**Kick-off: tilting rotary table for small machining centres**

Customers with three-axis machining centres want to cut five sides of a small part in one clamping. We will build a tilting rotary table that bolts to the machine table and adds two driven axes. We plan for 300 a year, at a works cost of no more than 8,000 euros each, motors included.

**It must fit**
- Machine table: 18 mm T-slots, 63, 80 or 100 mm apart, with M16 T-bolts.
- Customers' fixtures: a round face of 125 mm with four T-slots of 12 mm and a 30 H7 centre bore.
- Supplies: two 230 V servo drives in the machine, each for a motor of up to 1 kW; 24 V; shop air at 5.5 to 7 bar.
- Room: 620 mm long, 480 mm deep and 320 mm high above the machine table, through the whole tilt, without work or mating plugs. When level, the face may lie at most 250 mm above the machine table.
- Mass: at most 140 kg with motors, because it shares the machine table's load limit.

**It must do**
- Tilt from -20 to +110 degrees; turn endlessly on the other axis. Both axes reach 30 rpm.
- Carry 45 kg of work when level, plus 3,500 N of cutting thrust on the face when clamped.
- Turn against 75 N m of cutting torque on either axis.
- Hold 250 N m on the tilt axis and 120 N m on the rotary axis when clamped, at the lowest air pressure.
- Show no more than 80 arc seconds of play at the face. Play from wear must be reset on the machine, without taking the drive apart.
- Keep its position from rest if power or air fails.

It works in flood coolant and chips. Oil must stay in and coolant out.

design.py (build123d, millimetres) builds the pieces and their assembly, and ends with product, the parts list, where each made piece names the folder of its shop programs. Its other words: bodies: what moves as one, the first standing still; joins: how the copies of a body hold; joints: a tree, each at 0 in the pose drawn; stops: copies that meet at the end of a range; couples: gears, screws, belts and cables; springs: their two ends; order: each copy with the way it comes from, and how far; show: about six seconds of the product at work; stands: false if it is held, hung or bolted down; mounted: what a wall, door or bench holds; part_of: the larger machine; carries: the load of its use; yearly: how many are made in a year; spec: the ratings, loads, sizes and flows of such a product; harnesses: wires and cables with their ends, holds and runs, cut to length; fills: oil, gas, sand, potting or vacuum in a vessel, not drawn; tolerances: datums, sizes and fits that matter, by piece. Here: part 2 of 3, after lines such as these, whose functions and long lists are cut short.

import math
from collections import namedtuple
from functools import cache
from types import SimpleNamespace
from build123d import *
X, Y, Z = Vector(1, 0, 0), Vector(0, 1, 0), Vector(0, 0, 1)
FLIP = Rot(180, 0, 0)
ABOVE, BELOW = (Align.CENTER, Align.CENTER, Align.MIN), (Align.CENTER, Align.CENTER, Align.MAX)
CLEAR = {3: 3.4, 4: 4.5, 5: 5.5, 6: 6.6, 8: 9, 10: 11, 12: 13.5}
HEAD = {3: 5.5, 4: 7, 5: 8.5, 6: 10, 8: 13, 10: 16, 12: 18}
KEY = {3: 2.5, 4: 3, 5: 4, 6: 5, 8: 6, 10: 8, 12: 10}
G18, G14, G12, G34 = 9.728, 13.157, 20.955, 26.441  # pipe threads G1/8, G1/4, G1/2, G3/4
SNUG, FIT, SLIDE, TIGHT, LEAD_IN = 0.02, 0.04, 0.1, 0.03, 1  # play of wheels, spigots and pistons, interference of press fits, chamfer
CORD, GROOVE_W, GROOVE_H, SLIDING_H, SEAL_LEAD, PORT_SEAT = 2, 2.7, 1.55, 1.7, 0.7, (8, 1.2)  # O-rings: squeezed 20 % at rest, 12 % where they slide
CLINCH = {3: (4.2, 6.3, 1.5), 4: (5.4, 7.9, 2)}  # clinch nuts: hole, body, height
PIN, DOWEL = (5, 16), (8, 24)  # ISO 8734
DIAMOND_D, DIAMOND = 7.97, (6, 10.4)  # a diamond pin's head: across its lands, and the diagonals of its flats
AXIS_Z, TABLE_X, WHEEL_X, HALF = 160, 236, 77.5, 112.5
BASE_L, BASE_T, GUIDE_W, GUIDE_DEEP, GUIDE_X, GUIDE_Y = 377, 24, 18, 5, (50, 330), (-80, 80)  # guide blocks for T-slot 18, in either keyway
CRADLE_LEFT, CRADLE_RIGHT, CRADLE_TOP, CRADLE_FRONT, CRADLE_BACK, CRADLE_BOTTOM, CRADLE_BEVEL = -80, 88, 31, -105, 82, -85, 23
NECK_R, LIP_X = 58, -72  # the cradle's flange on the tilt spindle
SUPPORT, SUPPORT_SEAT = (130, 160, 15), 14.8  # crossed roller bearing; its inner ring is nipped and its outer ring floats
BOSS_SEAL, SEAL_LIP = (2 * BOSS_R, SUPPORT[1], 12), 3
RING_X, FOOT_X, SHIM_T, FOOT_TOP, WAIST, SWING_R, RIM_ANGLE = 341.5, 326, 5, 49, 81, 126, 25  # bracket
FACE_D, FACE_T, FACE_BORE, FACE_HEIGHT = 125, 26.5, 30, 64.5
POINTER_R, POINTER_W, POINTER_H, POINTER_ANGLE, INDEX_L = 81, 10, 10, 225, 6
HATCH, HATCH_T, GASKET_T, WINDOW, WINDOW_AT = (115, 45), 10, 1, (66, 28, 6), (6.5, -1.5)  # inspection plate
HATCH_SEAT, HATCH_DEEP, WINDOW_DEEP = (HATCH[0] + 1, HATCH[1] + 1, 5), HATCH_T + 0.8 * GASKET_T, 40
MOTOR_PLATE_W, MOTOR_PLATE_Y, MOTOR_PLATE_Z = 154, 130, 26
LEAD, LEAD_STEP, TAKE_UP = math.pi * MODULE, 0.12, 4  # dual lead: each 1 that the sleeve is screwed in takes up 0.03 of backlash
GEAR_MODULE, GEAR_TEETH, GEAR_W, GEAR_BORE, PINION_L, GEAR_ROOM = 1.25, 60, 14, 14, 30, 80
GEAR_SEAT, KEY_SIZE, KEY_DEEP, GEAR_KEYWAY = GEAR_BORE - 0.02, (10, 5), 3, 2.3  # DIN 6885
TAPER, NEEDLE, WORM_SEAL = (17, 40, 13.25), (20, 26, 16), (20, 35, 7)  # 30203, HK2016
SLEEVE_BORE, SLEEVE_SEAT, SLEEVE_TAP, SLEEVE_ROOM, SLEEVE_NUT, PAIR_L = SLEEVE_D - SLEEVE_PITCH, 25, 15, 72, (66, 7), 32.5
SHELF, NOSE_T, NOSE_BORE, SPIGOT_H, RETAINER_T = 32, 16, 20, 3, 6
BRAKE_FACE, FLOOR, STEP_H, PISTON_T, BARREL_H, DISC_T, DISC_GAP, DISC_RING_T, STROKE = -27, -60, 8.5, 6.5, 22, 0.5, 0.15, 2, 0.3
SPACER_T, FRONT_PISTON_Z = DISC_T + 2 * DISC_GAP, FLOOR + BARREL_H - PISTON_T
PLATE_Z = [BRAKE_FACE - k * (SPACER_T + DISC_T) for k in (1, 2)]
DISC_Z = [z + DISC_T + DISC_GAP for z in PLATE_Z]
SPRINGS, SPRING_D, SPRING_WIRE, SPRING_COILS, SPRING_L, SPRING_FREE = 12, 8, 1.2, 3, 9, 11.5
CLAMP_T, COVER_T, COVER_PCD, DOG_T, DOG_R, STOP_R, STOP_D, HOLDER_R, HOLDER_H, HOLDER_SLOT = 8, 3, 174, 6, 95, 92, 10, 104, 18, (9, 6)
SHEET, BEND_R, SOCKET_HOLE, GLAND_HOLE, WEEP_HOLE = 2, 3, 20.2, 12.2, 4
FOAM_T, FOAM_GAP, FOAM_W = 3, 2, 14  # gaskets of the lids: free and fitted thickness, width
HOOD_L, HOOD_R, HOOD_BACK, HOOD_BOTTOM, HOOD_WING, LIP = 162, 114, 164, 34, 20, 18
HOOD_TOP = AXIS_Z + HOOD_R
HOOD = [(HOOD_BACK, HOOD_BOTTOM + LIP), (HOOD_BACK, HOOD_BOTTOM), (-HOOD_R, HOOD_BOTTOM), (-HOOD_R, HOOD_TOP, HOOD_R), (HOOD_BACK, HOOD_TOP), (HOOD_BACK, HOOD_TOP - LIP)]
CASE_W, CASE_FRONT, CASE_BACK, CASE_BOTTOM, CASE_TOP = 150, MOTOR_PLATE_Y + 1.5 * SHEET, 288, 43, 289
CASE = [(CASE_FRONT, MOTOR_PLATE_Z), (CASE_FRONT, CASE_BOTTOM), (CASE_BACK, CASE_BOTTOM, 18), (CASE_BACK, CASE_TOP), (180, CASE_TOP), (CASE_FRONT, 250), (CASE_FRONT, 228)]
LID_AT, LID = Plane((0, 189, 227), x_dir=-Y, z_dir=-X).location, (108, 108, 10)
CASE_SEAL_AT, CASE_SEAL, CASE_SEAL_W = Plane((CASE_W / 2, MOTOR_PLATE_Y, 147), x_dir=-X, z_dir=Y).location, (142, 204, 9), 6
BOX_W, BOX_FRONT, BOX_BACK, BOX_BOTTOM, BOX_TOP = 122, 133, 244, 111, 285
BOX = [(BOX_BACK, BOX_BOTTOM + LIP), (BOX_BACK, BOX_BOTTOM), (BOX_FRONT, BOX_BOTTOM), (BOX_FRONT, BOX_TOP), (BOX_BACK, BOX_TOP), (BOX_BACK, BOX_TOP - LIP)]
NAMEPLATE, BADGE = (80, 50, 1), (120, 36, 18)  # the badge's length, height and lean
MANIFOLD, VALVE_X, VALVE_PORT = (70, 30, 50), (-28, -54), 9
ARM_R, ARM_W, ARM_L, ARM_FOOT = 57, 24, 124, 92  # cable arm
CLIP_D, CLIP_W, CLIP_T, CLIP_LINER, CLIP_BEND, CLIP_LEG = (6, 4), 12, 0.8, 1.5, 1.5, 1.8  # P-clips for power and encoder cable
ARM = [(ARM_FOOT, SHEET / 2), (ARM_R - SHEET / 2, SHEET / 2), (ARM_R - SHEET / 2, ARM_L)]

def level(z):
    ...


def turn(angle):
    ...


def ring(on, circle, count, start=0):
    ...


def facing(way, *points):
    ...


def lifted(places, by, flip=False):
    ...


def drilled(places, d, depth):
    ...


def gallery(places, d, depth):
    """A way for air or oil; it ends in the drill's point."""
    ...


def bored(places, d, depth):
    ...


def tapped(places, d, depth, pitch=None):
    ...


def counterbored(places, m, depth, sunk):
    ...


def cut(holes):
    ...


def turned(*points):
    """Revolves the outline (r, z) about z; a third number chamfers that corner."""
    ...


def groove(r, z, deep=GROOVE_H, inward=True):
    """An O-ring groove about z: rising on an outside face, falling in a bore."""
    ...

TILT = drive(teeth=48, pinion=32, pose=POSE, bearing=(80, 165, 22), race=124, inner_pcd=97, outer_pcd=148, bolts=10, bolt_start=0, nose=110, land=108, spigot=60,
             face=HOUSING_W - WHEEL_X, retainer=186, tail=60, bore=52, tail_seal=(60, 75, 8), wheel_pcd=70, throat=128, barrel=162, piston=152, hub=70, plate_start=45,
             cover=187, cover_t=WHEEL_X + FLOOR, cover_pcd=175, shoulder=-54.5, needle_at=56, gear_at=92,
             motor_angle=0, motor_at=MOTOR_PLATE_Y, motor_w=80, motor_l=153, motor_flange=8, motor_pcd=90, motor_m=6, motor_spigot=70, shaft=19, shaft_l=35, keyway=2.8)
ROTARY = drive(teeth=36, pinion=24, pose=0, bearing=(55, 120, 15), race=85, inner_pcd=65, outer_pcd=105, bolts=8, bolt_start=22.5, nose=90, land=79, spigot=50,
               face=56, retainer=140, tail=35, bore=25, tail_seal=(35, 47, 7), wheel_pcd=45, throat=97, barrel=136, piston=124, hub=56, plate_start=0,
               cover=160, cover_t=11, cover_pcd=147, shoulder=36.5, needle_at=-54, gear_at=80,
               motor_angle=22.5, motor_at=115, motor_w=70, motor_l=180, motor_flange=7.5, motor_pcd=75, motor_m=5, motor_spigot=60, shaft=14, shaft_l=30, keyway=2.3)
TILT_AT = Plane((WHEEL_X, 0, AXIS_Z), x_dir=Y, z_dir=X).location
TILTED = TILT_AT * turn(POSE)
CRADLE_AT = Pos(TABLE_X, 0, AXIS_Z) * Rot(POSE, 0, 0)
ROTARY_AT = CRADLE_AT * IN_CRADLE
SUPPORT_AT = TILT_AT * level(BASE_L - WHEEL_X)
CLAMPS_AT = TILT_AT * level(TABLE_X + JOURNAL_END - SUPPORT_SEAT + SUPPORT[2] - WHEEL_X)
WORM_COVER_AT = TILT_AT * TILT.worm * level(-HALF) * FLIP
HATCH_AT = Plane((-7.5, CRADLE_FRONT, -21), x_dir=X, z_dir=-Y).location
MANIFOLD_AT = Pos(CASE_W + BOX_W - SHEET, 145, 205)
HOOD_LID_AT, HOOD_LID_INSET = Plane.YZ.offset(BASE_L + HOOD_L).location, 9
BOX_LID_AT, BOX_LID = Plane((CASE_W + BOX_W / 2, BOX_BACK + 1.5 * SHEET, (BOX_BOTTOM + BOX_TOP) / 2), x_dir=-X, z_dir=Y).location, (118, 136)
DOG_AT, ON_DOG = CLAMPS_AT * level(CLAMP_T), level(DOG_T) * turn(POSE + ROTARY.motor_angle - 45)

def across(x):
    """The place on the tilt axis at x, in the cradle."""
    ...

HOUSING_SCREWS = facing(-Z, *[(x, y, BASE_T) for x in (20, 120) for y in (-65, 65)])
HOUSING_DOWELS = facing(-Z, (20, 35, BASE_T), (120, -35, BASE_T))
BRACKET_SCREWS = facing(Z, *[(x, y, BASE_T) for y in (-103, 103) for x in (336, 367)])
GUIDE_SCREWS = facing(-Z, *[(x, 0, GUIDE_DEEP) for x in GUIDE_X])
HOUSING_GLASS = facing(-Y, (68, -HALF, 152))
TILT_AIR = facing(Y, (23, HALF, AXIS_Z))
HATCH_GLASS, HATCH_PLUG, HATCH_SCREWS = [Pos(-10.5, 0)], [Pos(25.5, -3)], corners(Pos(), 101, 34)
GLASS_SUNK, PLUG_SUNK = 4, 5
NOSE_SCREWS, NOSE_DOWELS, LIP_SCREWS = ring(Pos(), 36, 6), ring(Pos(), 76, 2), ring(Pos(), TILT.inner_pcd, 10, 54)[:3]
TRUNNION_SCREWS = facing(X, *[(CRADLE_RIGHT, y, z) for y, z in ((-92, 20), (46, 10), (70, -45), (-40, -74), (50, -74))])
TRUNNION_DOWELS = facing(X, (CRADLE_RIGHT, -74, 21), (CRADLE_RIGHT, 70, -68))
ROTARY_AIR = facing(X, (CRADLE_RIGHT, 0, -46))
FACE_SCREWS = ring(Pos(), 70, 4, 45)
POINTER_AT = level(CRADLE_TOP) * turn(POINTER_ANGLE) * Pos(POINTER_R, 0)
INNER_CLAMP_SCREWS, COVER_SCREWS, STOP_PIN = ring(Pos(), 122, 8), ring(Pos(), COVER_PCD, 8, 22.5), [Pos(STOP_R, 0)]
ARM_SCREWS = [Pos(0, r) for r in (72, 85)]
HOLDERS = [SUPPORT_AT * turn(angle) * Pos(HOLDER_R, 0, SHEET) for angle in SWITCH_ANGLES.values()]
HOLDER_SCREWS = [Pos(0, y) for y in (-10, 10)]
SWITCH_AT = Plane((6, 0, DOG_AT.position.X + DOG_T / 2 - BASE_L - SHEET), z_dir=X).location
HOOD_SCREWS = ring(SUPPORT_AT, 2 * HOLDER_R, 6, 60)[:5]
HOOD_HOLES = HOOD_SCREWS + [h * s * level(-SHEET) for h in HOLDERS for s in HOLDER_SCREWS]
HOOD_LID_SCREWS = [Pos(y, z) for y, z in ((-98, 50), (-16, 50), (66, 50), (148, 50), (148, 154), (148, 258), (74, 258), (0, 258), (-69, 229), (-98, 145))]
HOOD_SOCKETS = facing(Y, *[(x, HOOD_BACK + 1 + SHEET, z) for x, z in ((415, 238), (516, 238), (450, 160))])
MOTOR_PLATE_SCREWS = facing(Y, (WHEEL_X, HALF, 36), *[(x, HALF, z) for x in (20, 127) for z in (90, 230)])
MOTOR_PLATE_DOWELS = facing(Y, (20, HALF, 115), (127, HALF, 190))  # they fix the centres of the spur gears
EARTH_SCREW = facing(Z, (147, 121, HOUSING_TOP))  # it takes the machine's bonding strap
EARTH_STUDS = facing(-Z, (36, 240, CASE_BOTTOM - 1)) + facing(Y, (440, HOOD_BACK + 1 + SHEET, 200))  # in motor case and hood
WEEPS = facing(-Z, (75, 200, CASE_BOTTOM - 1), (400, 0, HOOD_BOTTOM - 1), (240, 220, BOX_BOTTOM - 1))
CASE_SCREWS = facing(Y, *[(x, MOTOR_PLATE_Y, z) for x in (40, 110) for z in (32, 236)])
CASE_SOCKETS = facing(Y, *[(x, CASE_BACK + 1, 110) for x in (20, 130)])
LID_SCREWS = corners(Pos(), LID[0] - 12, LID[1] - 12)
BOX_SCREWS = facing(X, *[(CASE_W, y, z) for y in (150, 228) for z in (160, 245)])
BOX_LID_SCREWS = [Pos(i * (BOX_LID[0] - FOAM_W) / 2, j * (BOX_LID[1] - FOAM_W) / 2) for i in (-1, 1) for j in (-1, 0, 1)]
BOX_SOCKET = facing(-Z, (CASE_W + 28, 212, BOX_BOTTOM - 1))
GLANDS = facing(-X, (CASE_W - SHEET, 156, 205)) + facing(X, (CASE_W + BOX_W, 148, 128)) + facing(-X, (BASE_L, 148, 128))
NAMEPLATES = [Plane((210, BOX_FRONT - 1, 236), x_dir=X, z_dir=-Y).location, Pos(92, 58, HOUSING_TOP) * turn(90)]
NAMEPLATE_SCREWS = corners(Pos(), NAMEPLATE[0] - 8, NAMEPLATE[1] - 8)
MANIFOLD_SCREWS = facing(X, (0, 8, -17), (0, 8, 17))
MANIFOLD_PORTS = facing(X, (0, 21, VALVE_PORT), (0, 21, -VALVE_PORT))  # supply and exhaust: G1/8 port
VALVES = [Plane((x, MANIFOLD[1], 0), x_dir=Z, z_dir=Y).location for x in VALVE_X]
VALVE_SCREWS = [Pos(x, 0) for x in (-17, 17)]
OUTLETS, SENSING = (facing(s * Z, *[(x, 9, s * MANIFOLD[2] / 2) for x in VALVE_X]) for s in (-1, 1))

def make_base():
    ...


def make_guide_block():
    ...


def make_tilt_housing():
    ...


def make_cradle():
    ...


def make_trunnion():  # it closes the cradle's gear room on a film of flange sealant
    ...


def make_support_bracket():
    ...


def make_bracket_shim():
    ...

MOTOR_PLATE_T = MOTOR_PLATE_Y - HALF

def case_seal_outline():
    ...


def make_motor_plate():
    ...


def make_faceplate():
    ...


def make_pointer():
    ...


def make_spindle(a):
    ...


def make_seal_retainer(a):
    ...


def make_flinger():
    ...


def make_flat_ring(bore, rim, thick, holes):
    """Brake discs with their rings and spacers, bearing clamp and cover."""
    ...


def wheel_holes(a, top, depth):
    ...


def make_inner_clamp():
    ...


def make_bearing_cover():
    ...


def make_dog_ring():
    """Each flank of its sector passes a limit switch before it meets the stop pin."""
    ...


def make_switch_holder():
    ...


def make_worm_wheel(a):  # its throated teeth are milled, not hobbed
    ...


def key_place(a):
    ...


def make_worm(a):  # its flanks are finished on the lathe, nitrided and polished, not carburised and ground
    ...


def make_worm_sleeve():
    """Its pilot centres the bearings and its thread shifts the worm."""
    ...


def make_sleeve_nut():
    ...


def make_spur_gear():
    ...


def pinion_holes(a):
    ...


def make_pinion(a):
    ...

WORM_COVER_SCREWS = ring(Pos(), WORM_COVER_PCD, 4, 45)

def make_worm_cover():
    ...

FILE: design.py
HATCH_HOLES = [*counterbored(HATCH_SCREWS, 4, HATCH_T, 4.5), bored(HATCH_GLASS, 33, GLASS_SUNK), bored(HATCH_PLUG, 28, PLUG_SUNK), tapped(HATCH_GLASS + HATCH_PLUG, G12, HATCH_T)]


def make_inspection_plate():
    with BuildPart() as plate:
        with BuildSketch():
            RectangleRounded(*HATCH, 4.5)
        extrude(amount=-HATCH_T)
        cut(HATCH_HOLES)
    return plate.part


def make_gasket():
    with BuildPart() as gasket:
        with BuildSketch():
            RectangleRounded(*HATCH, 4.5)
            with Locations(WINDOW_AT):
                RectangleRounded(*WINDOW, mode=Mode.SUBTRACT)
            with Locations(HATCH_SCREWS):
                Circle(CLEAR[4] / 2, mode=Mode.SUBTRACT)
        extrude(amount=GASKET_T)
    return gasket.part


# ---- Brakes: two pistons in tandem pinch two discs and two plates against the casting; in oil, at 5.5 bar, they hold about 340 N m (tilt) and 170 N m (rotary)

COVER_GRIP, NOTCH_W = 5, 11
STRAP_ANGLE, STRAP_SLOT, STRAP_EYE = 25, 1, 3


def air_plug(a):
    return facing(X, (a.cover / 2, 0, -5.5))


def cylinder_holes(a):
    inlet = a.piston / 2 - 12
    return [drilled(lifted(a.cover_screws, COVER_GRIP), CLEAR[6], COVER_GRIP), drilled([Pos(a.cover_pcd / 2, 0), Pos(inlet, 0)], 3, 5.5),
            gallery(air_plug(a), 3.3, a.cover / 2 - inlet + 2), tapped(air_plug(a), 4, 5.2), tapped(ring(Pos(), a.cover_pcd, 2, 90), 6, a.cover_t)]  # the last are for jacking screws


def cylinder_blank(a):
    spigot, seal = (a.barrel - SLIDE) / 2, a.tail_seal[1] / 2
    with BuildPart() as blank:
        turned((seal, -a.cover_t, 0.5), (a.cover / 2, -a.cover_t, 0.5), (a.cover / 2, 0), (spigot, 0), *groove(spigot, 2.8), (spigot, 5.5), (spigot - 0.5, 6.5), (spigot - 0.5, BARREL_H),
               (a.tail / 2 + 1, BARREL_H), (a.tail / 2 + 1, -4), (seal, -4))
    return blank.part


def vent_holes(a):
    return drilled([turn(angle) * facing(X, (a.barrel / 2, 0, STEP_H - 1.5))[0] for angle in range(45, 360, 90)], 2, (a.barrel - a.piston) / 2 + 3)


def make_brake_cylinder(a):
    with BuildPart() as cylinder:
        add(cylinder_blank(a))
        for bore, floor in ((a.piston - 4, 0), (a.piston, STEP_H)):
            with BuildSketch(Plane.XY.offset(floor)):
                Circle(bore / 2)
                Circle(a.hub / 2, mode=Mode.SUBTRACT)
            extrude(amount=BARREL_H, mode=Mode.SUBTRACT)
        for size, z in ((a.piston, BARREL_H), (a.piston - 4, STEP_H), (a.hub, BARREL_H)):
            chamfer(cylinder.edges().sort_by_distance((0, size / 2, z))[0], SEAL_LEAD)
        with BuildSketch(Plane.XY.offset(-COVER_GRIP)):
            with PolarLocations(a.cover_pcd / 2 + 5, 8, 22.5):
                SlotCenterToCenter(10, NOTCH_W)
        extrude(amount=-a.cover_t, mode=Mode.SUBTRACT)
        cut([*cylinder_holes(a), vent_holes(a)])
    return cylinder.part


STEM_H = BARREL_H - PISTON_T


def make_rear_piston(a):
    """Its stem pushes the front piston, and passes air to it along the hub."""
    rim, stem, bore = (a.piston - 4 - SLIDE) / 2, a.hub / 2 + 5 - SLIDE / 2, a.hub / 2 + 1
    with BuildPart() as piston:
        turned((bore, 0.8), (rim - 4, 0.8), (rim - 4, 0), (rim, 0, 0.5), *groove(rim, PISTON_T / 2, SLIDING_H), (rim, PISTON_T), (stem, PISTON_T), (stem, STEM_H, 0.5), (bore, STEM_H, 1.5))
    return piston.part


def partition_holes(a):
    return [tapped(ring(level(PISTON_T), a.piston - 20, 2), 3, 3)]  # for a puller


def make_partition(a):
    """It slips in, and the air in front of it holds it on its step."""
    rim, bore = (a.piston - SLIDE) / 2, a.hub / 2 + 5
    with BuildPart() as partition:
        turned((bore, 0), (rim, 0, 0.5), *groove(rim, PISTON_T / 2), (rim, PISTON_T), (bore, PISTON_T), *groove(bore, PISTON_T / 2, SLIDING_H, inward=False))
        cut(partition_holes(a))
    return partition.part


PISTON_H = PLATE_Z[1] - STROKE - FRONT_PISTON_Z
POCKET_FLOOR = BRAKE_FACE - SPRING_L - FRONT_PISTON_Z


def piston_holes(a):
    """Pockets for the springs and for the heads of the plates' screws, and air ways past the end of the stem."""
    top = PISTON_H - 1
    return [bored(lifted(a.springs, top), SPRING_D + 0.5, top - POCKET_FLOOR), bored(lifted(a.plate_screws, top), HEAD[5] + 1, top - POCKET_FLOOR), bored(ring(FLIP, a.hub + 9, 4), 6.5, 0.8)]


def make_front_piston(a):
    rim, bore, flange, dish = (a.piston - SLIDE) / 2, (a.hub + SLIDE) / 2, a.barrel / 2 - 0.5, a.wheel_pcd / 2 + 8
    with BuildPart() as piston:
        turned((bore, 0, 0.5), (rim, 0, 0.5), *groove(rim, PISTON_T / 2, SLIDING_H), (rim, PISTON_T + 0.5), (flange, PISTON_T + 0.5), (flange, PISTON_H - 1), (a.barrel / 2 - 12, PISTON_H - 1),
               (a.barrel / 2 - 12, PISTON_H), (a.barrel / 2 - 16, PISTON_H), (a.barrel / 2 - 16, PISTON_H - 1), (dish, PISTON_H - 1), (dish, PISTON_T), (bore, PISTON_T), *groove(bore, PISTON_T / 2, SLIDING_H, inward=False))
        cut(piston_holes(a))
    return piston.part


def make_brake_disc(a):
    return make_flat_ring(a.tail + 0.4, a.barrel - 23, DISC_T, wheel_holes(a, DISC_T, DISC_T))


def make_brake_plate(a):
    """It is screwed to the casting by four straps, which give along the axis and carry the torque without play."""
    slot_r = a.barrel / 2 - 11.25
    with BuildPart() as plate:
        with BuildSketch():
            Circle(a.barrel / 2 - 0.5)
            Circle(a.barrel / 2 - 17, mode=Mode.SUBTRACT)
            with PolarLocations(0, len(a.plate_screws), a.plate_start):
                SlotArc(Edge.make_circle(slot_r, start_angle=-STRAP_ANGLE, end_angle=STRAP_ANGLE), STRAP_SLOT, mode=Mode.SUBTRACT)
            for side in (-1, 1):  # the slots end in eyes against cracks, outside the friction track
                with PolarLocations(slot_r + (STRAP_EYE - STRAP_SLOT) / 2, len(a.plate_screws), a.plate_start + side * STRAP_ANGLE):
                    Circle(STRAP_EYE / 2, mode=Mode.SUBTRACT)
        extrude(amount=DISC_T)
        cut([drilled(lifted(a.plate_screws, DISC_T), CLEAR[5], DISC_T), drilled(lifted(a.springs, DISC_T), SPRING_D + 1.5, DISC_T)])
    return plate.part


def make_plate_spacer():
    return make_flat_ring(CLEAR[5], HEAD[5], SPACER_T, [])


def make_disc_spacer(a):
    return make_flat_ring(a.tail + 0.4, a.wheel_pcd + 12, SPACER_T, wheel_holes(a, SPACER_T, SPACER_T))


def make_disc_ring(a):
    return make_flat_ring(a.tail + 0.4, a.wheel_pcd + 12, DISC_RING_T, wheel_holes(a, DISC_RING_T, DISC_RING_T))


def make_return_spring():
    return make_flat_ring(SPRING_D - 2 * SPRING_WIRE, SPRING_D, SPRING_L, [])


MANIFOLD_HOLES = [gallery(MANIFOLD_PORTS, 6, 58), tapped(MANIFOLD_PORTS, G18, 9), tapped(MANIFOLD_SCREWS, 4, 10),
                  drilled([v * Pos(x, 0) for v in VALVES for x in (-VALVE_PORT, VALVE_PORT)], 3, 9), drilled(VALVES, 3, 21), tapped([v * s for v in VALVES for s in VALVE_SCREWS], 3, 8),
                  drilled(SENSING, 4.2, MANIFOLD[2]), tapped(SENSING, G18, 9), tapped(OUTLETS, 5, 6)]


def make_manifold():
    with BuildPart() as manifold:
        Box(*MANIFOLD, align=(Align.MAX, Align.MIN, Align.CENTER))
        cut(MANIFOLD_HOLES)
    return manifold.part


# ---- Enclosures

def bend_radii(path):
    return [p[2] if len(p) == 3 else BEND_R for p in path[1:-1]]


def pierced(*groups):
    """Holes (places, diameter) through the sheets on both sides of each place."""
    return [drilled(lifted(places, 2 * SHEET), d, 4 * SHEET) for places, d in groups]


def clinched(places, m):
    return drilled(places, CLINCH[m][0], SHEET)


def make_wrapper(path, x, width, holes):
    with BuildPart() as wrapper:
        with BuildSketch(Plane.YZ.offset(x + SHEET)):
            with BuildLine():
                FilletPolyline([p[:2] for p in path], radius=bend_radii(path))
            trace(line_width=SHEET)
        extrude(amount=width - 2 * SHEET, dir=X)
        cut(holes)
    return wrapper.part


def make_cheek(path, x, holes):
    with BuildPart() as cheek:
        with BuildSketch(Plane.YZ.offset(x)):
            with BuildLine():
                edge = FilletPolyline([p[:2] for p in path], radius=bend_radii(path))
                Line(edge @ 1, edge @ 0)
            make_face()
            offset(amount=SHEET / 2)
        extrude(amount=SHEET, dir=X)
        cut(holes)
    return cheek.part


def make_wall(x, y, width, bottom, top, holes, opening=None):
    with BuildPart() as wall:
        with Locations((x, y, bottom)):
            Box(width, SHEET, top - bottom, align=Align.MIN)
        fillet(wall.edges().filter_by(Axis.Y), 2)
        if opening:
            extrude(opening, SHEET, both=True, mode=Mode.SUBTRACT)
        cut(holes)
    return wall.part


def make_lid(outline, screws, thick=SHEET):
    """A lid, or its gasket of closed-cell NBR foam."""
    with BuildPart() as lid:
        with BuildSketch():
            add(outline)
            with Locations(screws):
                Circle(CLEAR[4] / 2, mode=Mode.SUBTRACT)
        extrude(amount=thick)
    return lid.part


HOOD_NUT_HOLES, BOX_NUT_HOLES = [clinched(HOOD_LID_AT * HOOD_LID_SCREWS, 4)], [clinched(BOX_LID_AT * BOX_LID_SCREWS, 4)]
LEFT_NUT_HOLES, RIGHT_NUT_HOLES, NAMEPLATE_NUT_HOLES = [clinched(LID_AT * LID_SCREWS, 4)], [clinched(BOX_SCREWS, 4)], [clinched(NAMEPLATES[0] * NAMEPLATE_SCREWS, 3)]
CASE_HOLES = pierced((lifted(CASE_SCREWS, SHEET), CLEAR[4]), (CASE_SOCKETS, SOCKET_HOLE), (EARTH_STUDS[:1], 4), (WEEPS[:1], WEEP_HOLE))
HOOD_WEEP, BOX_HOLES, ARM_HOLES = pierced((WEEPS[1:2], WEEP_HOLE)), pierced((BOX_SOCKET, SOCKET_HOLE), (WEEPS[2:], WEEP_HOLE)), pierced((ARM_SCREWS, CLEAR[4]))
CASE_SIDE = [(CASE_FRONT, CASE_BOTTOM + LIP), *CASE[1:]]


def hood_lid_outline(inset=0):
    r, inset = HOOD_R - HOOD_LID_INSET - inset, HOOD_LID_INSET + inset
    with BuildSketch() as outline:
        Polygon((-r, HOOD_BOTTOM + inset), (HOOD_BACK - inset, HOOD_BOTTOM + inset), (HOOD_BACK - inset, AXIS_Z + r), (-r, AXIS_Z + r))
        brow, *others = outline.vertices().sort_by_distance((-r, AXIS_Z + r, 0))
        fillet(others, FOAM_W / 2)
        fillet(outline.vertices().sort_by_distance(brow)[0], r)
    return outline.sketch


def make_hood():
    return make_wrapper(HOOD, BASE_L, HOOD_L, HOOD_WEEP)


def make_hood_flange():
    return make_cheek(HOOD, BASE_L, pierced(([SUPPORT_AT], 2 * DOG_R + 6), (HOOD_HOLES, CLEAR[5]), (GLANDS[2:], GLAND_HOLE)))


def make_hood_end():
    with BuildPart() as end:
        add(make_cheek(HOOD, BASE_L + HOOD_L - SHEET, HOOD_NUT_HOLES))
        extrude(HOOD_LID_AT * hood_lid_outline(FOAM_W), -SHEET, mode=Mode.SUBTRACT)
    return end.part


def make_hood_back():
    return make_wall(BASE_L - HOOD_WING, HOOD_BACK + 1, HOOD_L + HOOD_WING, HOOD_BOTTOM - 1, HOOD_TOP + 1, pierced((HOOD_SOCKETS, SOCKET_HOLE), (EARTH_STUDS[1:], 4)))


def make_hood_lid():
    return make_lid(hood_lid_outline(), HOOD_LID_SCREWS)


def make_hood_gasket():
    return make_lid(hood_lid_outline() - hood_lid_outline(FOAM_W), HOOD_LID_SCREWS, FOAM_T)


def make_cable_arm():
    """It swings with the rotary motor, and holds the cables beside their plugs."""
    return make_wrapper(ARM, -ARM_W / 2 - SHEET, ARM_W + 2 * SHEET, ARM_HOLES)


def make_motor_case():
    return make_wrapper(CASE, 0, CASE_W, CASE_HOLES)


def make_motor_case_flange():
    opening = CASE_SEAL_AT * Pos(0, -5.5) * RectangleRounded(124, 173, 6)
    return make_wall(0, MOTOR_PLATE_Y, CASE_W, MOTOR_PLATE_Z, 252, pierced((CASE_SCREWS, CLEAR[4])), opening)


def make_case_gasket():
    with BuildPart() as gasket:
        extrude(case_seal_outline(), FOAM_T)
    return gasket.part


def hand_hole():
    """One corner is rounded more, to stay under the sloping roof."""
    with BuildSketch() as outline:
        Rectangle(LID[0] - 20, LID[1] - 20)
        under_roof, *others = outline.vertices().sort_by_distance((*LID[:2], 0))
        fillet(others, 10)
        fillet(outline.vertices().sort_by_distance(under_roof)[0], 40)
    return outline.sketch


def make_motor_case_left():
    """It rises above the slope to back the lid."""
    with BuildPart() as side:
        add(make_cheek(CASE_SIDE, 0, []))
        with BuildSketch(Plane(LID_AT)):
            RectangleRounded(*LID[:2], 3)
        extrude(amount=-SHEET)
        extrude(LID_AT * hand_hole(), -SHEET, mode=Mode.SUBTRACT)
        cut(LEFT_NUT_HOLES)
    return side.part


def make_motor_case_right():
    return make_cheek(CASE_SIDE, CASE_W - SHEET, RIGHT_NUT_HOLES + pierced((GLANDS[:1], GLAND_HOLE)))


LID_HOLES, LID_POCKET, LID_POCKET_DEEP = [drilled(lifted(LID_SCREWS, 0, flip=True), CLEAR[4], LID[2])], (96, 96, 14), 7


def make_side_lid():
    with BuildPart() as lid:
        with BuildSketch():
            RectangleRounded(*LID[:2], 3)
        extrude(amount=LID[2])
        with BuildSketch():
            RectangleRounded(*LID_POCKET)
        extrude(amount=LID_POCKET_DEEP, mode=Mode.SUBTRACT)
        cut(LID_HOLES)
    return lid.part


def make_side_gasket():
    return make_lid(RectangleRounded(*LID[:2], 3) - RectangleRounded(*LID_POCKET), LID_SCREWS, FOAM_T)


def box_lid_outline(inset=0):
    return RectangleRounded(BOX_LID[0] - 2 * inset, BOX_LID[1] - 2 * inset, FOAM_W / 2)


def make_valve_box():
    return make_wrapper(BOX, CASE_W, BOX_W, NAMEPLATE_NUT_HOLES + BOX_HOLES)


def make_valve_box_left():
    return make_cheek(BOX, CASE_W, pierced((BOX_SCREWS, CLEAR[4]), (GLANDS[:1], GLAND_HOLE)))


def make_valve_box_right():
    return make_cheek(BOX, CASE_W + BOX_W - SHEET, pierced((MANIFOLD_AT * MANIFOLD_SCREWS, CLEAR[4]), (MANIFOLD_AT * MANIFOLD_PORTS, 15.5), (GLANDS[1:2], GLAND_HOLE)))


def make_valve_box_back():
    return make_wall(CASE_W, BOX_BACK + 1, BOX_W, BOX_BOTTOM - 1, BOX_TOP + 1, BOX_NUT_HOLES, BOX_LID_AT * box_lid_outline(FOAM_W))


def make_valve_box_lid():
    return make_lid(box_lid_outline(), BOX_LID_SCREWS)


def make_valve_box_gasket():
    return make_lid(box_lid_outline() - box_lid_outline(FOAM_W), BOX_LID_SCREWS, FOAM_T)


def make_nameplate():
    with BuildPart() as plate:
        with BuildSketch():
            RectangleRounded(*NAMEPLATE[:2], 1.5)
            with Locations(NAMEPLATE_SCREWS):
                Circle(CLEAR[3] / 2, mode=Mode.SUBTRACT)
        extrude(amount=NAMEPLATE[2])
    return plate.part


def make_badge_plate():
    length, height, lean = BADGE
    with BuildPart() as plate:
        with BuildSketch() as outline:
            Polygon((0, 0), (length, 0), (length + lean, height), (lean, height))
            fillet(outline.vertices(), 6)
        extrude(amount=1.5)
    return plate.part


# ---- Bought parts

def hexagon(flats, z, height, mode=Mode.ADD, rotation=0):
    with BuildSketch(Plane.XY.offset(z)) as outline:
        RegularPolygon(flats / 2, 6, major_radius=False, rotation=rotation)
    extrude(outline.sketch, height, mode=mode)


@cache
def make_screw(standard, m, length):
    head = {"ISO4762": [(m / 2, 0), (HEAD[m] / 2, 0), (HEAD[m] / 2, m, m / 10)],
            "ISO7380": [(m / 2, 0), (0.95 * m, 0), (0.95 * m, 0.1 * m), (0.75 * m, 0.35 * m), (0.4 * m, 0.55 * m)],
            "ISO10642": [(m / 2, -0.62 * m), (1.12 * m, 0)],
            "ISO4026": [(m / 2, 0)]}[standard]
    top = head[-1][1]
    with BuildPart() as screw:
        turned((0, -length), (m / 2, -length, m / 10), *head, (0, top))
        hexagon(KEY[m] if standard == "ISO4762" else 0.6 * m, top, -0.45 * m, Mode.SUBTRACT)
    return screw.part


@cache
def make_rod(d, length):
    with BuildPart() as pin:
        turned((0, 0), (d / 2, 0, d / 10), (d / 2, length, d / 10), (0, length))
    return pin.part


def make_dowel(d, length):
    return make_rod(d + 0.01, length)  # m6


def make_diamond_pin():
    """Its head bears on two narrow lands, and gives 0.08 each way along x."""
    with BuildPart() as pin:
        add(make_dowel(*DOWEL))
        with BuildSketch(mode=Mode.PRIVATE) as head:
            Polygon((DIAMOND[0] / 2, 0), (0, DIAMOND[1] / 2), (-DIAMOND[0] / 2, 0), (0, -DIAMOND[1] / 2))
            Circle(DIAMOND_D / 2, mode=Mode.INTERSECT)
        with BuildSketch(Plane.XY.offset(DOWEL[1] / 2)):
            Circle(DOWEL[0])
            add(head.sketch, mode=Mode.SUBTRACT)
        extrude(amount=DOWEL[1] / 2, mode=Mode.SUBTRACT)
    return pin.part


def make_key():
    with BuildPart() as key:
        with BuildSketch():
            SlotOverall(*KEY_SIZE)
        extrude(amount=KEY_SIZE[1])
    return key.part


def make_o_ring(bore, cord=CORD):
    with BuildPart() as seal:
        Torus((bore + cord) / 2, cord / 2)
    return seal.part


def make_lip_seal(shaft, seat, width):
    """Its open side lies on z = 0 and faces what it holds back."""
    r, rim = shaft / 2, seat / 2
    with BuildPart() as seal:
        turned((rim - 1.5, 0), (rim, 0), (rim, width, 0.5), (r + 1, width), (r - 0.15, 2), (r + 0.6, 1), (r + 2, 1), (r + 2.5, width - 1.5), (rim - 1.5, width - 1.5))
    return seal.part


def make_crossed_outer(size, race, holes=()):
    (_, rim, width), r = size, race / 2 + 0.25
    with BuildPart() as outer:
        turned((r, 0), (rim / 2, 0, 0.7), (rim / 2, width, 0.7), (r, width), (r, 0.75 * width), (r + width / 4, width / 2), (r, width / 4))
        cut(holes)
    return outer.part


def make_crossed_inner(size, race, holes=()):
    (bore, _, width), r = size, race / 2
    with BuildPart() as inner:
        turned((bore / 2, 0, 0.7), (r - 0.25, 0), (r - 0.25, width / 4), (r, width / 4), (r + width / 4, width / 2), (r, 0.75 * width), (r - 0.25, 0.75 * width), (r - 0.25, width), (bore / 2, width, 0.7))
        cut(holes)
    return inner.part


def make_main_outer(a):
    width = a.bearing[2]
    return make_crossed_outer(a.bearing, a.race, counterbored(lifted(a.outer_screws, width - SHELF), 5, width, 5.4))


def make_main_inner(a):
    width = a.bearing[2]
    return make_crossed_inner(a.bearing, a.race, [tapped(lifted(a.inner_screws, width - a.top), 5, width)])


def make_taper_cup():
    with BuildPart() as cup:
        turned((15.5, 0), (TAPER[1] / 2, 0, 0.8), (TAPER[1] / 2, 11), (18, 11))
    return cup.part


def make_taper_cone():
    with BuildPart() as cone:
        turned((TAPER[0] / 2, 1.25, 0.3), (15.75, 1.25), (17.95, 11), (13, 11), (13, TAPER[2]), (TAPER[0] / 2, TAPER[2], 0.8))
    return cone.part


def make_needle_cup():
    r, rim, width = NEEDLE[0] / 2 + 0.4, NEEDLE[1] / 2, NEEDLE[2]
    with BuildPart() as cup:
        turned((r, 0), (rim, 0, 0.5), (rim, width, 0.5), (r, width), (r, width - 1), (rim - 1, width - 1), (rim - 1, 1), (r, 1))
    return cup.part


def make_needles():
    return make_flat_ring(NEEDLE[0] + 0.02, NEEDLE[1] - 2.02, NEEDLE[2] - 2.2, [])


def make_worm_nut():
    with BuildPart() as nut:
        turned((TAPER[0] / 2, 0), (14, 0, 2.5), (14, 10), (TAPER[0] / 2, 10))
        with PolarLocations(14, 3, 60):
            Box(4, 4, 30, mode=Mode.SUBTRACT)
    return nut.part


def motor_sockets(a):
    """Power and encoder."""
    return facing(X, *[(0.65 * a.motor_w, 0, z) for z in (a.motor_l - 65, a.motor_l - 25)])


def make_motor(a):
    with BuildPart() as motor:
        Box(a.motor_w, a.motor_w, a.motor_l, align=ABOVE)
        chamfer(motor.edges().filter_by(Axis.Z), 0.1 * a.motor_w)
        Cylinder(a.motor_spigot / 2 - 0.01, SPIGOT_H, align=BELOW)
        with Locations(motor_sockets(a)):
            Box(18, 18, 0.2 * a.motor_w, align=BELOW)
        back = ring(level(a.motor_l), a.motor_pcd, 4, 45)
        cut([drilled(back, CLEAR[a.motor_m], a.motor_l), bored(back, 2 * CLEAR[a.motor_m], a.motor_l - a.motor_flange), bored([level(80)], a.shaft + 0.2, 80 + SPIGOT_H)])
    return motor.part


def make_motor_shaft(a):
    with BuildPart() as shaft:
        turned((0, -a.shaft_l), (a.shaft / 2, -a.shaft_l, 0.5), (a.shaft / 2, 75), (0, 75))
        with Locations((a.shaft / 2, 0, -0.58 * a.shaft_l)):
            Box(0.8 * a.motor_m, a.motor_m, 0.6 * a.shaft_l)
    return shaft.part


def make_oil_plug():
    with BuildPart() as plug:
        turned((0, -10), (G12 / 2, -10, 1), (G12 / 2, 0), (13.5, 0), (13.5, PLUG_SUNK, 0.5), (0, PLUG_SUNK))
        hexagon(10, PLUG_SUNK, -7.5, Mode.SUBTRACT)
    return plug.part


def make_taper_plug(d, length):
    with BuildPart() as plug:
        turned((0, -length), (d / 2, -length, 0.7), (d / 2, 0, 0.7), (0, 0))
        hexagon(min(12, round(d / 2)), 0, -length / 2, Mode.SUBTRACT)
    return plug.part


def make_nipple(thread, thread_l, flats, body, height, bore=0):
    """What screws in by a hexagon: fittings, glands, sockets, breathers, silencer, pressure switch and sight glass."""
    with BuildPart() as nipple:
        turned((0, -thread_l), (thread / 2, -thread_l, 0.4), (thread / 2, 0), (0, 0))
        turned((0, 0), (body / 2, 0), (body / 2, height, 1), (0, height))
        hexagon(flats, 0, 5)
        if bore:
            Hole(bore / 2)
    return nipple.part


def make_sight_window():
    with BuildPart() as window:
        Cylinder(8, 3, align=ABOVE)
    return window.part


def make_lock_nut(thread, flats, height=3):
    with BuildPart() as nut:
        hexagon(flats, 0, height)
        Hole(thread / 2)
    return nut.part


def make_clinch_nut(m):
    hole, body, height = CLINCH[m]
    with BuildPart() as nut:
        turned((m / 2, -0.9), (hole / 2, -0.9), (hole / 2, 0), (body / 2, 0), (body / 2, height), (m / 2, height))
    return nut.part


def make_earth_nut():
    with BuildPart() as nut:
        Cylinder(5, 1, align=ABOVE)
        hexagon(7, 0, 4.6)
        Hole(2)
    return nut.part


def clip_screw(d):
    return Pos(d / 2 + 8.5, 0)


def clip_eye(d):
    return Plane((0, 0, d / 2 + CLIP_LINER + CLIP_T), x_dir=X, z_dir=Y).location


def make_clip_band(d):
    r, bend, end = d / 2 + CLIP_LINER + CLIP_T / 2, CLIP_BEND + CLIP_T / 2, d / 2 + 14.5
    eye, leg = r + CLIP_T / 2, CLIP_LEG - CLIP_T / 2
    fall = math.degrees(math.asin((eye - leg - bend) / (r + bend)))
    knee = (r + bend) * math.cos(math.radians(fall))
    with BuildPart() as band:
        with BuildLine(Plane.XZ) as path:
            Line((end, CLIP_T / 2), (0, CLIP_T / 2))
            CenterArc((0, eye), r, -90, -270 - fall)
            CenterArc((knee, leg + bend), bend, 180 - fall, 90 + fall)
            Line((knee, leg), (end, leg))
        with BuildSketch(Plane((end, 0, CLIP_T / 2), x_dir=Y, z_dir=-X)):
            Rectangle(CLIP_W, CLIP_T)
        sweep(path=path.line)
        with Locations(clip_screw(d)):
            Hole(5.3 / 2)
        fillet(band.edges().filter_by(Axis.Z).group_by(Axis.X)[-1], 0.4 * CLIP_W)
    return band.part


def make_clip_liner(d):
    run, arc = {4: (3.21, 268), 6: (4, 275)}[d]
    with BuildPart() as liner:
        with BuildSketch(Plane.YZ) as channel:
            with Locations((0, CLIP_LINER / 2)):
                Rectangle(CLIP_W + 2.4, CLIP_LINER + 2 * CLIP_T)
            with Locations((0, CLIP_T / 2)):
                Rectangle(CLIP_W + 0.1, CLIP_T + 0.1, mode=Mode.SUBTRACT)
            with Locations((0, -0.5)):
                Rectangle(CLIP_W - 4, 1.2, mode=Mode.SUBTRACT)
        extrude(amount=run)
        revolve(channel.sketch, Axis(clip_eye(d)), arc)
        split(bisect_by=Plane.XY)
    return liner.part


def make_grease_nipple():
    with BuildPart() as nipple:
        hexagon(7, 0, 3, rotation=30)
        turned((0, -5.5), (3, -5.5, 0.6), (3, 3), (2.45, 4.4), (2.45, 5.8), (3.25, 6.8), (3.25, 7.9), (1.6, 10.5), (0, 10.5))
        cut([drilled([level(10.5)], 2, 0.5), drilled([level(3)], 2.5, 8.5)])
        with Locations(level(9.6)):
            Sphere(0.9)
    return nipple.part


def make_valve():
    with BuildPart() as valve:
        Box(42, 16, 14, align=ABOVE)
        Box(24, 16, 40, align=ABOVE)
        cut([drilled(lifted(VALVE_SCREWS, 14), CLEAR[3], 14)])
    return valve.part


# name: standard, thread, length, places. Cap screws are class 12.9; those in the gearboxes are set in threadlocker, spindle screws and air plugs in sealant
SCREWS = {"Guide screw": ("ISO4762", 6, 12, lifted(GUIDE_SCREWS, 3.5)),
          "Housing screw": ("ISO4762", 12, 30, lifted(HOUSING_SCREWS, BASE_T - 13)),
          "Bracket screw": ("ISO4762", 10, 40, lifted(BRACKET_SCREWS, FOOT_TOP - BASE_T)),
          "Tilt bearing screw": ("ISO4762", 5, 25, lifted(TILT_AT * TILT.outer_screws, TILT.bearing[2] - 5.4)),
          "Rotary bearing screw": ("ISO4762", 5, 20, lifted(ROTARY_AT * ROTARY.outer_screws, ROTARY.bearing[2] - 5.4)),
          "Spindle screw": ("ISO4762", 5, 20, lifted(TILTED * TILT.inner_screws + ROTARY_AT * ROTARY.inner_screws, -5.5)),
          "Wheel screw": ("ISO4762", 5, 50, lifted(TILTED * turn(-90) * TILT.wheel_screws + ROTARY_AT * turn(-90) * ROTARY.wheel_screws, DISC_Z[1] - DISC_RING_T, flip=True)),
          "Retainer screw": ("ISO4762", 4, 10, lifted(TILT_AT * level(TILT.face) * TILT.retainer_screws + ROTARY_AT * level(ROTARY.face) * ROTARY.retainer_screws, RETAINER_T - 4)),
          "Cylinder screw": ("ISO4762", 6, 16, lifted(TILT_AT * level(FLOOR) * TILT.cover_screws + ROTARY_AT * level(FLOOR) * ROTARY.cover_screws, COVER_GRIP)),
          "Air plug": ("ISO4026", 4, 4, TILT_AT * level(FLOOR) * air_plug(TILT) + ROTARY_AT * level(FLOOR) * air_plug(ROTARY)),
          "Plate screw": ("ISO4762", 5, 10, lifted(TILT_AT * TILT.plate_screws + ROTARY_AT * ROTARY.plate_screws, PLATE_Z[1], flip=True)),
          "Tilt motor screw": ("ISO4762", 6, 16, lifted(TILT_AT * TILT.motor_screws, TILT.motor_flange)),
          "Rotary motor screw": ("ISO4762", 5, 16, lifted(ROTARY_AT * ROTARY.motor_screws, ROTARY.motor_flange)),
          "Worm cover screw": ("ISO10642", 4, 12, WORM_COVER_AT * WORM_COVER_SCREWS),
          "Nose screw": ("ISO4762", 8, 30, lifted(TILTED * NOSE_SCREWS, TILT.top + SPIGOT_H - NOSE_T, flip=True)),
          "Lip screw": ("ISO4762", 6, 25, CRADLE_AT * across(LIP_X) * LIP_SCREWS),
          "Trunnion screw": ("ISO4762", 8, 20, lifted(CRADLE_AT * TRUNNION_SCREWS, 7)),
          "Faceplate screw": ("ISO4762", 8, 20, lifted(CRADLE_AT * FACE_SCREWS, FACE_HEIGHT - 16)),
          "Pointer screw": ("ISO7380", 4, 16, [CRADLE_AT * POINTER_AT * level(POINTER_H)]),
          "Inspection screw": ("ISO4762", 4, 12, lifted(CRADLE_AT * HATCH_AT * HATCH_SCREWS, -4.5)),
          "Dog screw": ("ISO4762", 4, 25, lifted(CLAMPS_AT * INNER_CLAMP_SCREWS, CLAMP_T + DOG_T)),
          "Arm screw": ("ISO4762", 4, 8, lifted(DOG_AT * ON_DOG * ARM_SCREWS, SHEET)),
          "Cover screw": ("ISO7380", 5, 12, lifted(SUPPORT_AT * COVER_SCREWS, COVER_T)),
          "Holder screw": ("ISO7380", 5, 30, lifted([h * s for h in HOLDERS for s in HOLDER_SCREWS], HOLDER_H)),
          "Hood screw": ("ISO7380", 5, 10, lifted(HOOD_SCREWS, SHEET)),

          "Motor plate screw": ("ISO4762", 8, 20, lifted(MOTOR_PLATE_SCREWS, MOTOR_PLATE_T - 9)),
          "Case screw": ("ISO7380", 4, 10, lifted(CASE_SCREWS, 2 * SHEET)),
          "Earth screw": ("ISO7380", 4, 8, EARTH_SCREW),
          "Box screw": ("ISO7380", 4, 8, lifted(BOX_SCREWS, SHEET)),
          "Back lid screw": ("ISO7380", 4, 10, lifted(HOOD_LID_AT * HOOD_LID_SCREWS + BOX_LID_AT * BOX_LID_SCREWS, FOAM_GAP + SHEET)),
          "Side lid screw": ("ISO7380", 4, 16, lifted(LID_AT * LID_SCREWS, FOAM_GAP + LID[2])),
          "Manifold screw": ("ISO7380", 4, 10, lifted(MANIFOLD_AT * MANIFOLD_SCREWS, SHEET)),
          "Valve screw": ("ISO4762", 3, 20, lifted([MANIFOLD_AT * v * s for v in VALVES for s in VALVE_SCREWS], 14)),
          "Nameplate screw": ("ISO7380", 3, 6, lifted([p * s for p in NAMEPLATES for s in NAMEPLATE_SCREWS], NAMEPLATE[2]))}

AXES = ((TILT, TILT_AT), (ROTARY, ROTARY_AT))
WORMS = [at * a.worm * a.worm_phase for a, at in AXES]
GEARS = [worm * level(a.gear_at) for worm, (a, _) in zip(WORMS, AXES)]
PINIONS = [at * a.motor_axis * level(a.gear_at - TAKE_UP * (a.shoulder > 0)) * a.pinion_phase for a, at in AXES]
SLEEVES = [at * a.thrust for a, at in AXES]
TAPERS = [sleeve * place for sleeve in SLEEVES for place in (level(TAPER[2]) * FLIP, level(PAIR_L - TAPER[2]))]
FITTINGS = TILT_AIR + CRADLE_AT * lifted(ROTARY_AIR, ROTARY.motor_at - CRADLE_RIGHT) + MANIFOLD_AT * OUTLETS
# Each pair is a round dowel and a diamond pin that gives toward it
DOWEL_PAIRS = [lifted(HOUSING_DOWELS, 0, flip=True), TILTED * level(TILT.top) * NOSE_DOWELS, CRADLE_AT * TRUNNION_DOWELS, lifted(MOTOR_PLATE_DOWELS, 0, flip=True)]
ROUND_PINS = [first for first, _ in DOWEL_PAIRS]
DIAMOND_PINS = [Plane(second.position, first.position - second.position, Plane(second).z_dir).location for first, second in DOWEL_PAIRS]
SWITCHES = [holder * SWITCH_AT for holder in HOLDERS]
GLASSES = lifted(HOUSING_GLASS, -2 * GLASS_SUNK) + lifted(CRADLE_AT * HATCH_AT * HATCH_GLASS, -GLASS_SUNK)
POWER_SOCKETS, ENCODER_SOCKETS, SWITCH_SOCKET = [CASE_SOCKETS[0], HOOD_SOCKETS[0]], [CASE_SOCKETS[1], HOOD_SOCKETS[1]], HOOD_SOCKETS[2:]
CABLE_X = [(ROTARY_AT * ROTARY.motor * mouth).position.X for mouth in motor_sockets(ROTARY)]
ROOF_CLIPS = [(462, -X), (482, X)]  # from each, its cable turns this way under the roof and runs back to the socket
CLIPS = [[DOG_AT * ON_DOG * Plane((0, ARM_R, x - DOG_AT.position.X - DOG_T), x_dir=-Z, z_dir=Y).location,
          Plane((roof_x, 53, HOOD_TOP - SHEET / 2), x_dir=side, z_dir=-Z).location] for x, (roof_x, side) in zip(CABLE_X, ROOF_CLIPS)]
CLIP_STUDS = [place * clip_screw(d) for places, d in zip(CLIPS, CLIP_D) for place in places]
SCREWS |= {"Gear screw": ("ISO7380", 5, 10, lifted(GEARS, GEAR_W + 2)),
           "Pinion screw": ("ISO4026", 5, 6, [place * pinion_holes(a)[0].places[0] for place, (a, _) in zip(PINIONS, AXES)])}

O_RINGS = {"Worm cover seal": (SLEEVE_ROOM - 4, [WORM_COVER_AT * level(-7.7)])}  # name: bore, places
for title, (a, at) in zip(("Tilt", "Rotary"), AXES):
    rear, middle, front = (at * level(z + PISTON_T / 2) for z in (FLOOR, FLOOR + STEP_H, FRONT_PISTON_Z))
    O_RINGS |= {f"{title} retainer seal": (a.bearing[1] - 4, [at * level(a.face - 2.7)]), f"{title} cylinder seal": (a.barrel - 4, [at * level(FLOOR + 2.8)]),
                f"{title} rear piston seal": (a.piston - 8, [rear]), f"{title} bore seal": (a.piston - 4, [middle, front]),
                f"{title} stem seal": (a.hub + 9, [middle]), f"{title} hub seal": (a.hub - 1, [front])}


def screws(name):
    return [place * make_screw(*SCREWS[name][:3]) for place in SCREWS[name][3]]


def o_rings(name):
    return [place * make_o_ring(O_RINGS[name][0]) for place in O_RINGS[name][1]]


def each(places, piece):
    return [place * piece for place in places]


if __name__ == "__main__":
    assembly = Compound(children=[
        Pos() * make_base(),  # Base-1
        *each(GUIDE_SCREWS, make_guide_block()),  # Guide block
        Pos() * make_tilt_housing(),  # Tilt housing-1
        Pos() * make_support_bracket(),  # Support bracket-1
        Pos() * make_bracket_shim(),  # Bracket shim-1
        Pos() * make_motor_plate(),  # Motor plate-1
        CRADLE_AT * make_cradle(),  # Cradle-1
        CRADLE_AT * make_trunnion(),  # Trunnion-1
        CRADLE_AT * level(FACE_HEIGHT - FACE_T) * make_faceplate(),  # Faceplate-1
        CRADLE_AT * POINTER_AT * make_pointer(),  # Pointer-1
        CRADLE_AT * HATCH_AT * make_inspection_plate(),  # Inspection plate-1
        CRADLE_AT * HATCH_AT * level(-HATCH_DEEP - 0.1) * make_gasket(),  # Gasket-1
        WORM_COVER_AT * make_worm_cover(),  # Worm cover-1
        TILTED * make_spindle(TILT),  # Tilt spindle-1
        TILTED * level(TILT.end) * make_flinger(),  # Flinger-1
        TILTED * turn(-90) * make_worm_wheel(TILT),  # Tilt worm wheel-1
        *each([TILTED * turn(-90) * level(z) for z in DISC_Z], make_brake_disc(TILT)),  # Tilt brake disc
        TILTED * turn(-90) * level(DISC_Z[0] - SPACER_T) * make_disc_spacer(TILT),  # Tilt disc spacer-1
        *each([TILT_AT * level(z) for z in PLATE_Z], make_brake_plate(TILT)),  # Tilt brake plate
        TILTED * turn(-90) * level(DISC_Z[1] - DISC_RING_T) * make_disc_ring(TILT),  # Tilt disc ring-1
        TILT_AT * level(TILT.face) * make_seal_retainer(TILT),  # Tilt seal retainer-1
        TILT_AT * level(FLOOR) * make_brake_cylinder(TILT),  # Tilt brake cylinder-1
        TILT_AT * level(FLOOR) * make_rear_piston(TILT),  # Tilt rear piston-1
        TILT_AT * level(FLOOR + STEP_H) * make_partition(TILT),  # Tilt partition-1
        TILT_AT * level(FRONT_PISTON_Z) * make_front_piston(TILT),  # Tilt front piston-1
        WORMS[0] * make_worm(TILT),  # Tilt worm-1
        PINIONS[0] * make_pinion(TILT),  # Tilt pinion-1
        ROTARY_AT * make_spindle(ROTARY),  # Rotary spindle-1
        ROTARY_AT * turn(-90) * make_worm_wheel(ROTARY),  # Rotary worm wheel-1
        *each([ROTARY_AT * turn(-90) * level(z) for z in DISC_Z], make_brake_disc(ROTARY)),  # Rotary brake disc
        ROTARY_AT * turn(-90) * level(DISC_Z[0] - SPACER_T) * make_disc_spacer(ROTARY),  # Rotary disc spacer-1
        *each([ROTARY_AT * level(z) for z in PLATE_Z], make_brake_plate(ROTARY)),  # Rotary brake plate
        ROTARY_AT * turn(-90) * level(DISC_Z[1] - DISC_RING_T) * make_disc_ring(ROTARY),  # Rotary disc ring-1
        ROTARY_AT * level(ROTARY.face) * make_seal_retainer(ROTARY),  # Rotary seal retainer-1
        ROTARY_AT * level(FLOOR) * make_brake_cylinder(ROTARY),  # Rotary brake cylinder-1
        ROTARY_AT * level(FLOOR) * make_rear_piston(ROTARY),  # Rotary rear piston-1
        ROTARY_AT * level(FLOOR + STEP_H) * make_partition(ROTARY),  # Rotary partition-1
        ROTARY_AT * level(FRONT_PISTON_Z) * make_front_piston(ROTARY),  # Rotary front piston-1
        WORMS[1] * make_worm(ROTARY),  # Rotary worm-1
        PINIONS[1] * make_pinion(ROTARY),  # Rotary pinion-1
        *each(SLEEVES, make_worm_sleeve()),  # Worm sleeve
        *each(lifted(SLEEVES, SLEEVE_SEAT), make_sleeve_nut()),  # Sleeve nut
        *each([place for a, at in AXES for z in PLATE_Z for place in lifted(at * a.plate_screws, z + DISC_T)], make_plate_spacer()),  # Plate spacer
        *each(GEARS, make_spur_gear()),  # Spur gear
        *each(lifted(TILT_AT * TILT.springs + ROTARY_AT * ROTARY.springs, BRAKE_FACE - SPRING_L), make_return_spring()),  # Return spring
        CLAMPS_AT * make_inner_clamp(),  # Inner clamp-1
        SUPPORT_AT * make_bearing_cover(),  # Bearing cover-1
        DOG_AT * make_dog_ring(),  # Dog ring-1
        DOG_AT * ON_DOG * make_cable_arm(),  # Cable arm-1
        *each(HOLDERS, make_switch_holder()),  # Switch holder
        Pos() * make_hood(),  # Hood-1
        Pos() * make_hood_flange(),  # Hood flange-1
        Pos() * make_hood_end(),  # Hood end-1
        Pos() * make_hood_back(),  # Hood back-1
        HOOD_LID_AT * level(FOAM_GAP) * make_hood_lid(),  # Hood lid-1
        HOOD_LID_AT * make_hood_gasket(),  # Hood gasket-1
        Pos() * make_motor_case(),  # Motor case-1
        Pos() * make_motor_case_left(),  # Motor case left-1
        Pos() * make_motor_case_right(),  # Motor case right-1
        Pos() * make_motor_case_flange(),  # Motor case flange-1
        CASE_SEAL_AT * level(-FOAM_GAP) * make_case_gasket(),  # Case gasket-1
        LID_AT * level(FOAM_GAP) * make_side_lid(),  # Side lid-1
        LID_AT * make_side_gasket(),  # Side gasket-1
        Pos() * make_valve_box(),  # Valve box-1
        Pos() * make_valve_box_left(),  # Valve box left-1
        Pos() * make_valve_box_right(),  # Valve box right-1
        Pos() * make_valve_box_back(),  # Valve box back-1
        BOX_LID_AT * level(FOAM_GAP) * make_valve_box_lid(),  # Valve box lid-1
        BOX_LID_AT * make_valve_box_gasket(),  # Valve box gasket-1
        *each(NAMEPLATES, make_nameplate()),  # Nameplate
        Pos(389, -HOOD_R - SHEET / 2, 70.5) * Rot(90, 0, 0) * make_badge_plate(),  # Badge plate-1
        MANIFOLD_AT * make_manifold(),  # Manifold-1
        TILT_AT * level(SHELF) * make_main_outer(TILT),  # Tilt bearing outer-1
        TILTED * level(SHELF) * make_main_inner(TILT),  # Tilt bearing inner-1
        ROTARY_AT * level(SHELF) * make_main_outer(ROTARY),  # Rotary bearing outer-1
        ROTARY_AT * level(SHELF) * make_main_inner(ROTARY),  # Rotary bearing inner-1
        CLAMPS_AT * level(-SUPPORT[2]) * make_crossed_outer(SUPPORT, 145),  # Support bearing outer-1
        CLAMPS_AT * level(-SUPPORT[2]) * make_crossed_inner(SUPPORT, 145),  # Support bearing inner-1
        *each(TAPERS, make_taper_cup()),  # Taper bearing cup
        *each(TAPERS, make_taper_cone()),  # Taper bearing cone
        *each([at * a.worm * level(a.needle_at) for a, at in AXES], make_needle_cup()),  # Needle bearing cup
        *each([at * a.worm * level(a.needle_at + 1.1) for a, at in AXES], make_needles()),  # Needle bearing cage
        *each(lifted(SLEEVES, PAIR_L), make_worm_nut()),  # Worm nut
        *each([worm * key_place(a) for worm, (a, _) in zip(WORMS, AXES)], make_key()),  # Key
        *each(lifted(GEARS, GEAR_W), make_flat_ring(5.5, 18, 2, [])),  # Gear washer
        TILT_AT * TILT.motor * make_motor(TILT),  # Tilt motor-1
        TILT_AT * TILT.motor * TILT.pinion_phase * make_motor_shaft(TILT),  # Tilt motor shaft-1
        ROTARY_AT * ROTARY.motor * make_motor(ROTARY),  # Rotary motor-1
        ROTARY_AT * ROTARY.motor * ROTARY.pinion_phase * make_motor_shaft(ROTARY),  # Rotary motor shaft-1
        TILT_AT * level(TILT.face - 4) * make_lip_seal(TILT.nose, TILT.nose + 20, 8),  # Tilt nose seal-1
        TILT_AT * level(FLOOR - 4) * FLIP * make_lip_seal(*TILT.tail_seal),  # Tilt tail seal-1
        ROTARY_AT * level(ROTARY.face - 4) * make_lip_seal(ROTARY.nose, ROTARY.nose + 20, 8),  # Rotary nose seal-1
        ROTARY_AT * level(FLOOR - 4) * FLIP * make_lip_seal(*ROTARY.tail_seal),  # Rotary tail seal-1
        TILT_AT * TILT.worm * level(84 - WORM_SEAL[2]) * make_lip_seal(*WORM_SEAL),  # Worm seal-1
        *o_rings("Worm cover seal"),  # Worm cover seal
        SUPPORT_AT * level(RING_X + SEAL_LIP - BASE_L) * make_lip_seal(*BOSS_SEAL),  # Trunnion seal-1
        *o_rings("Tilt retainer seal"),  # Tilt retainer seal
        *o_rings("Tilt cylinder seal"),  # Tilt cylinder seal
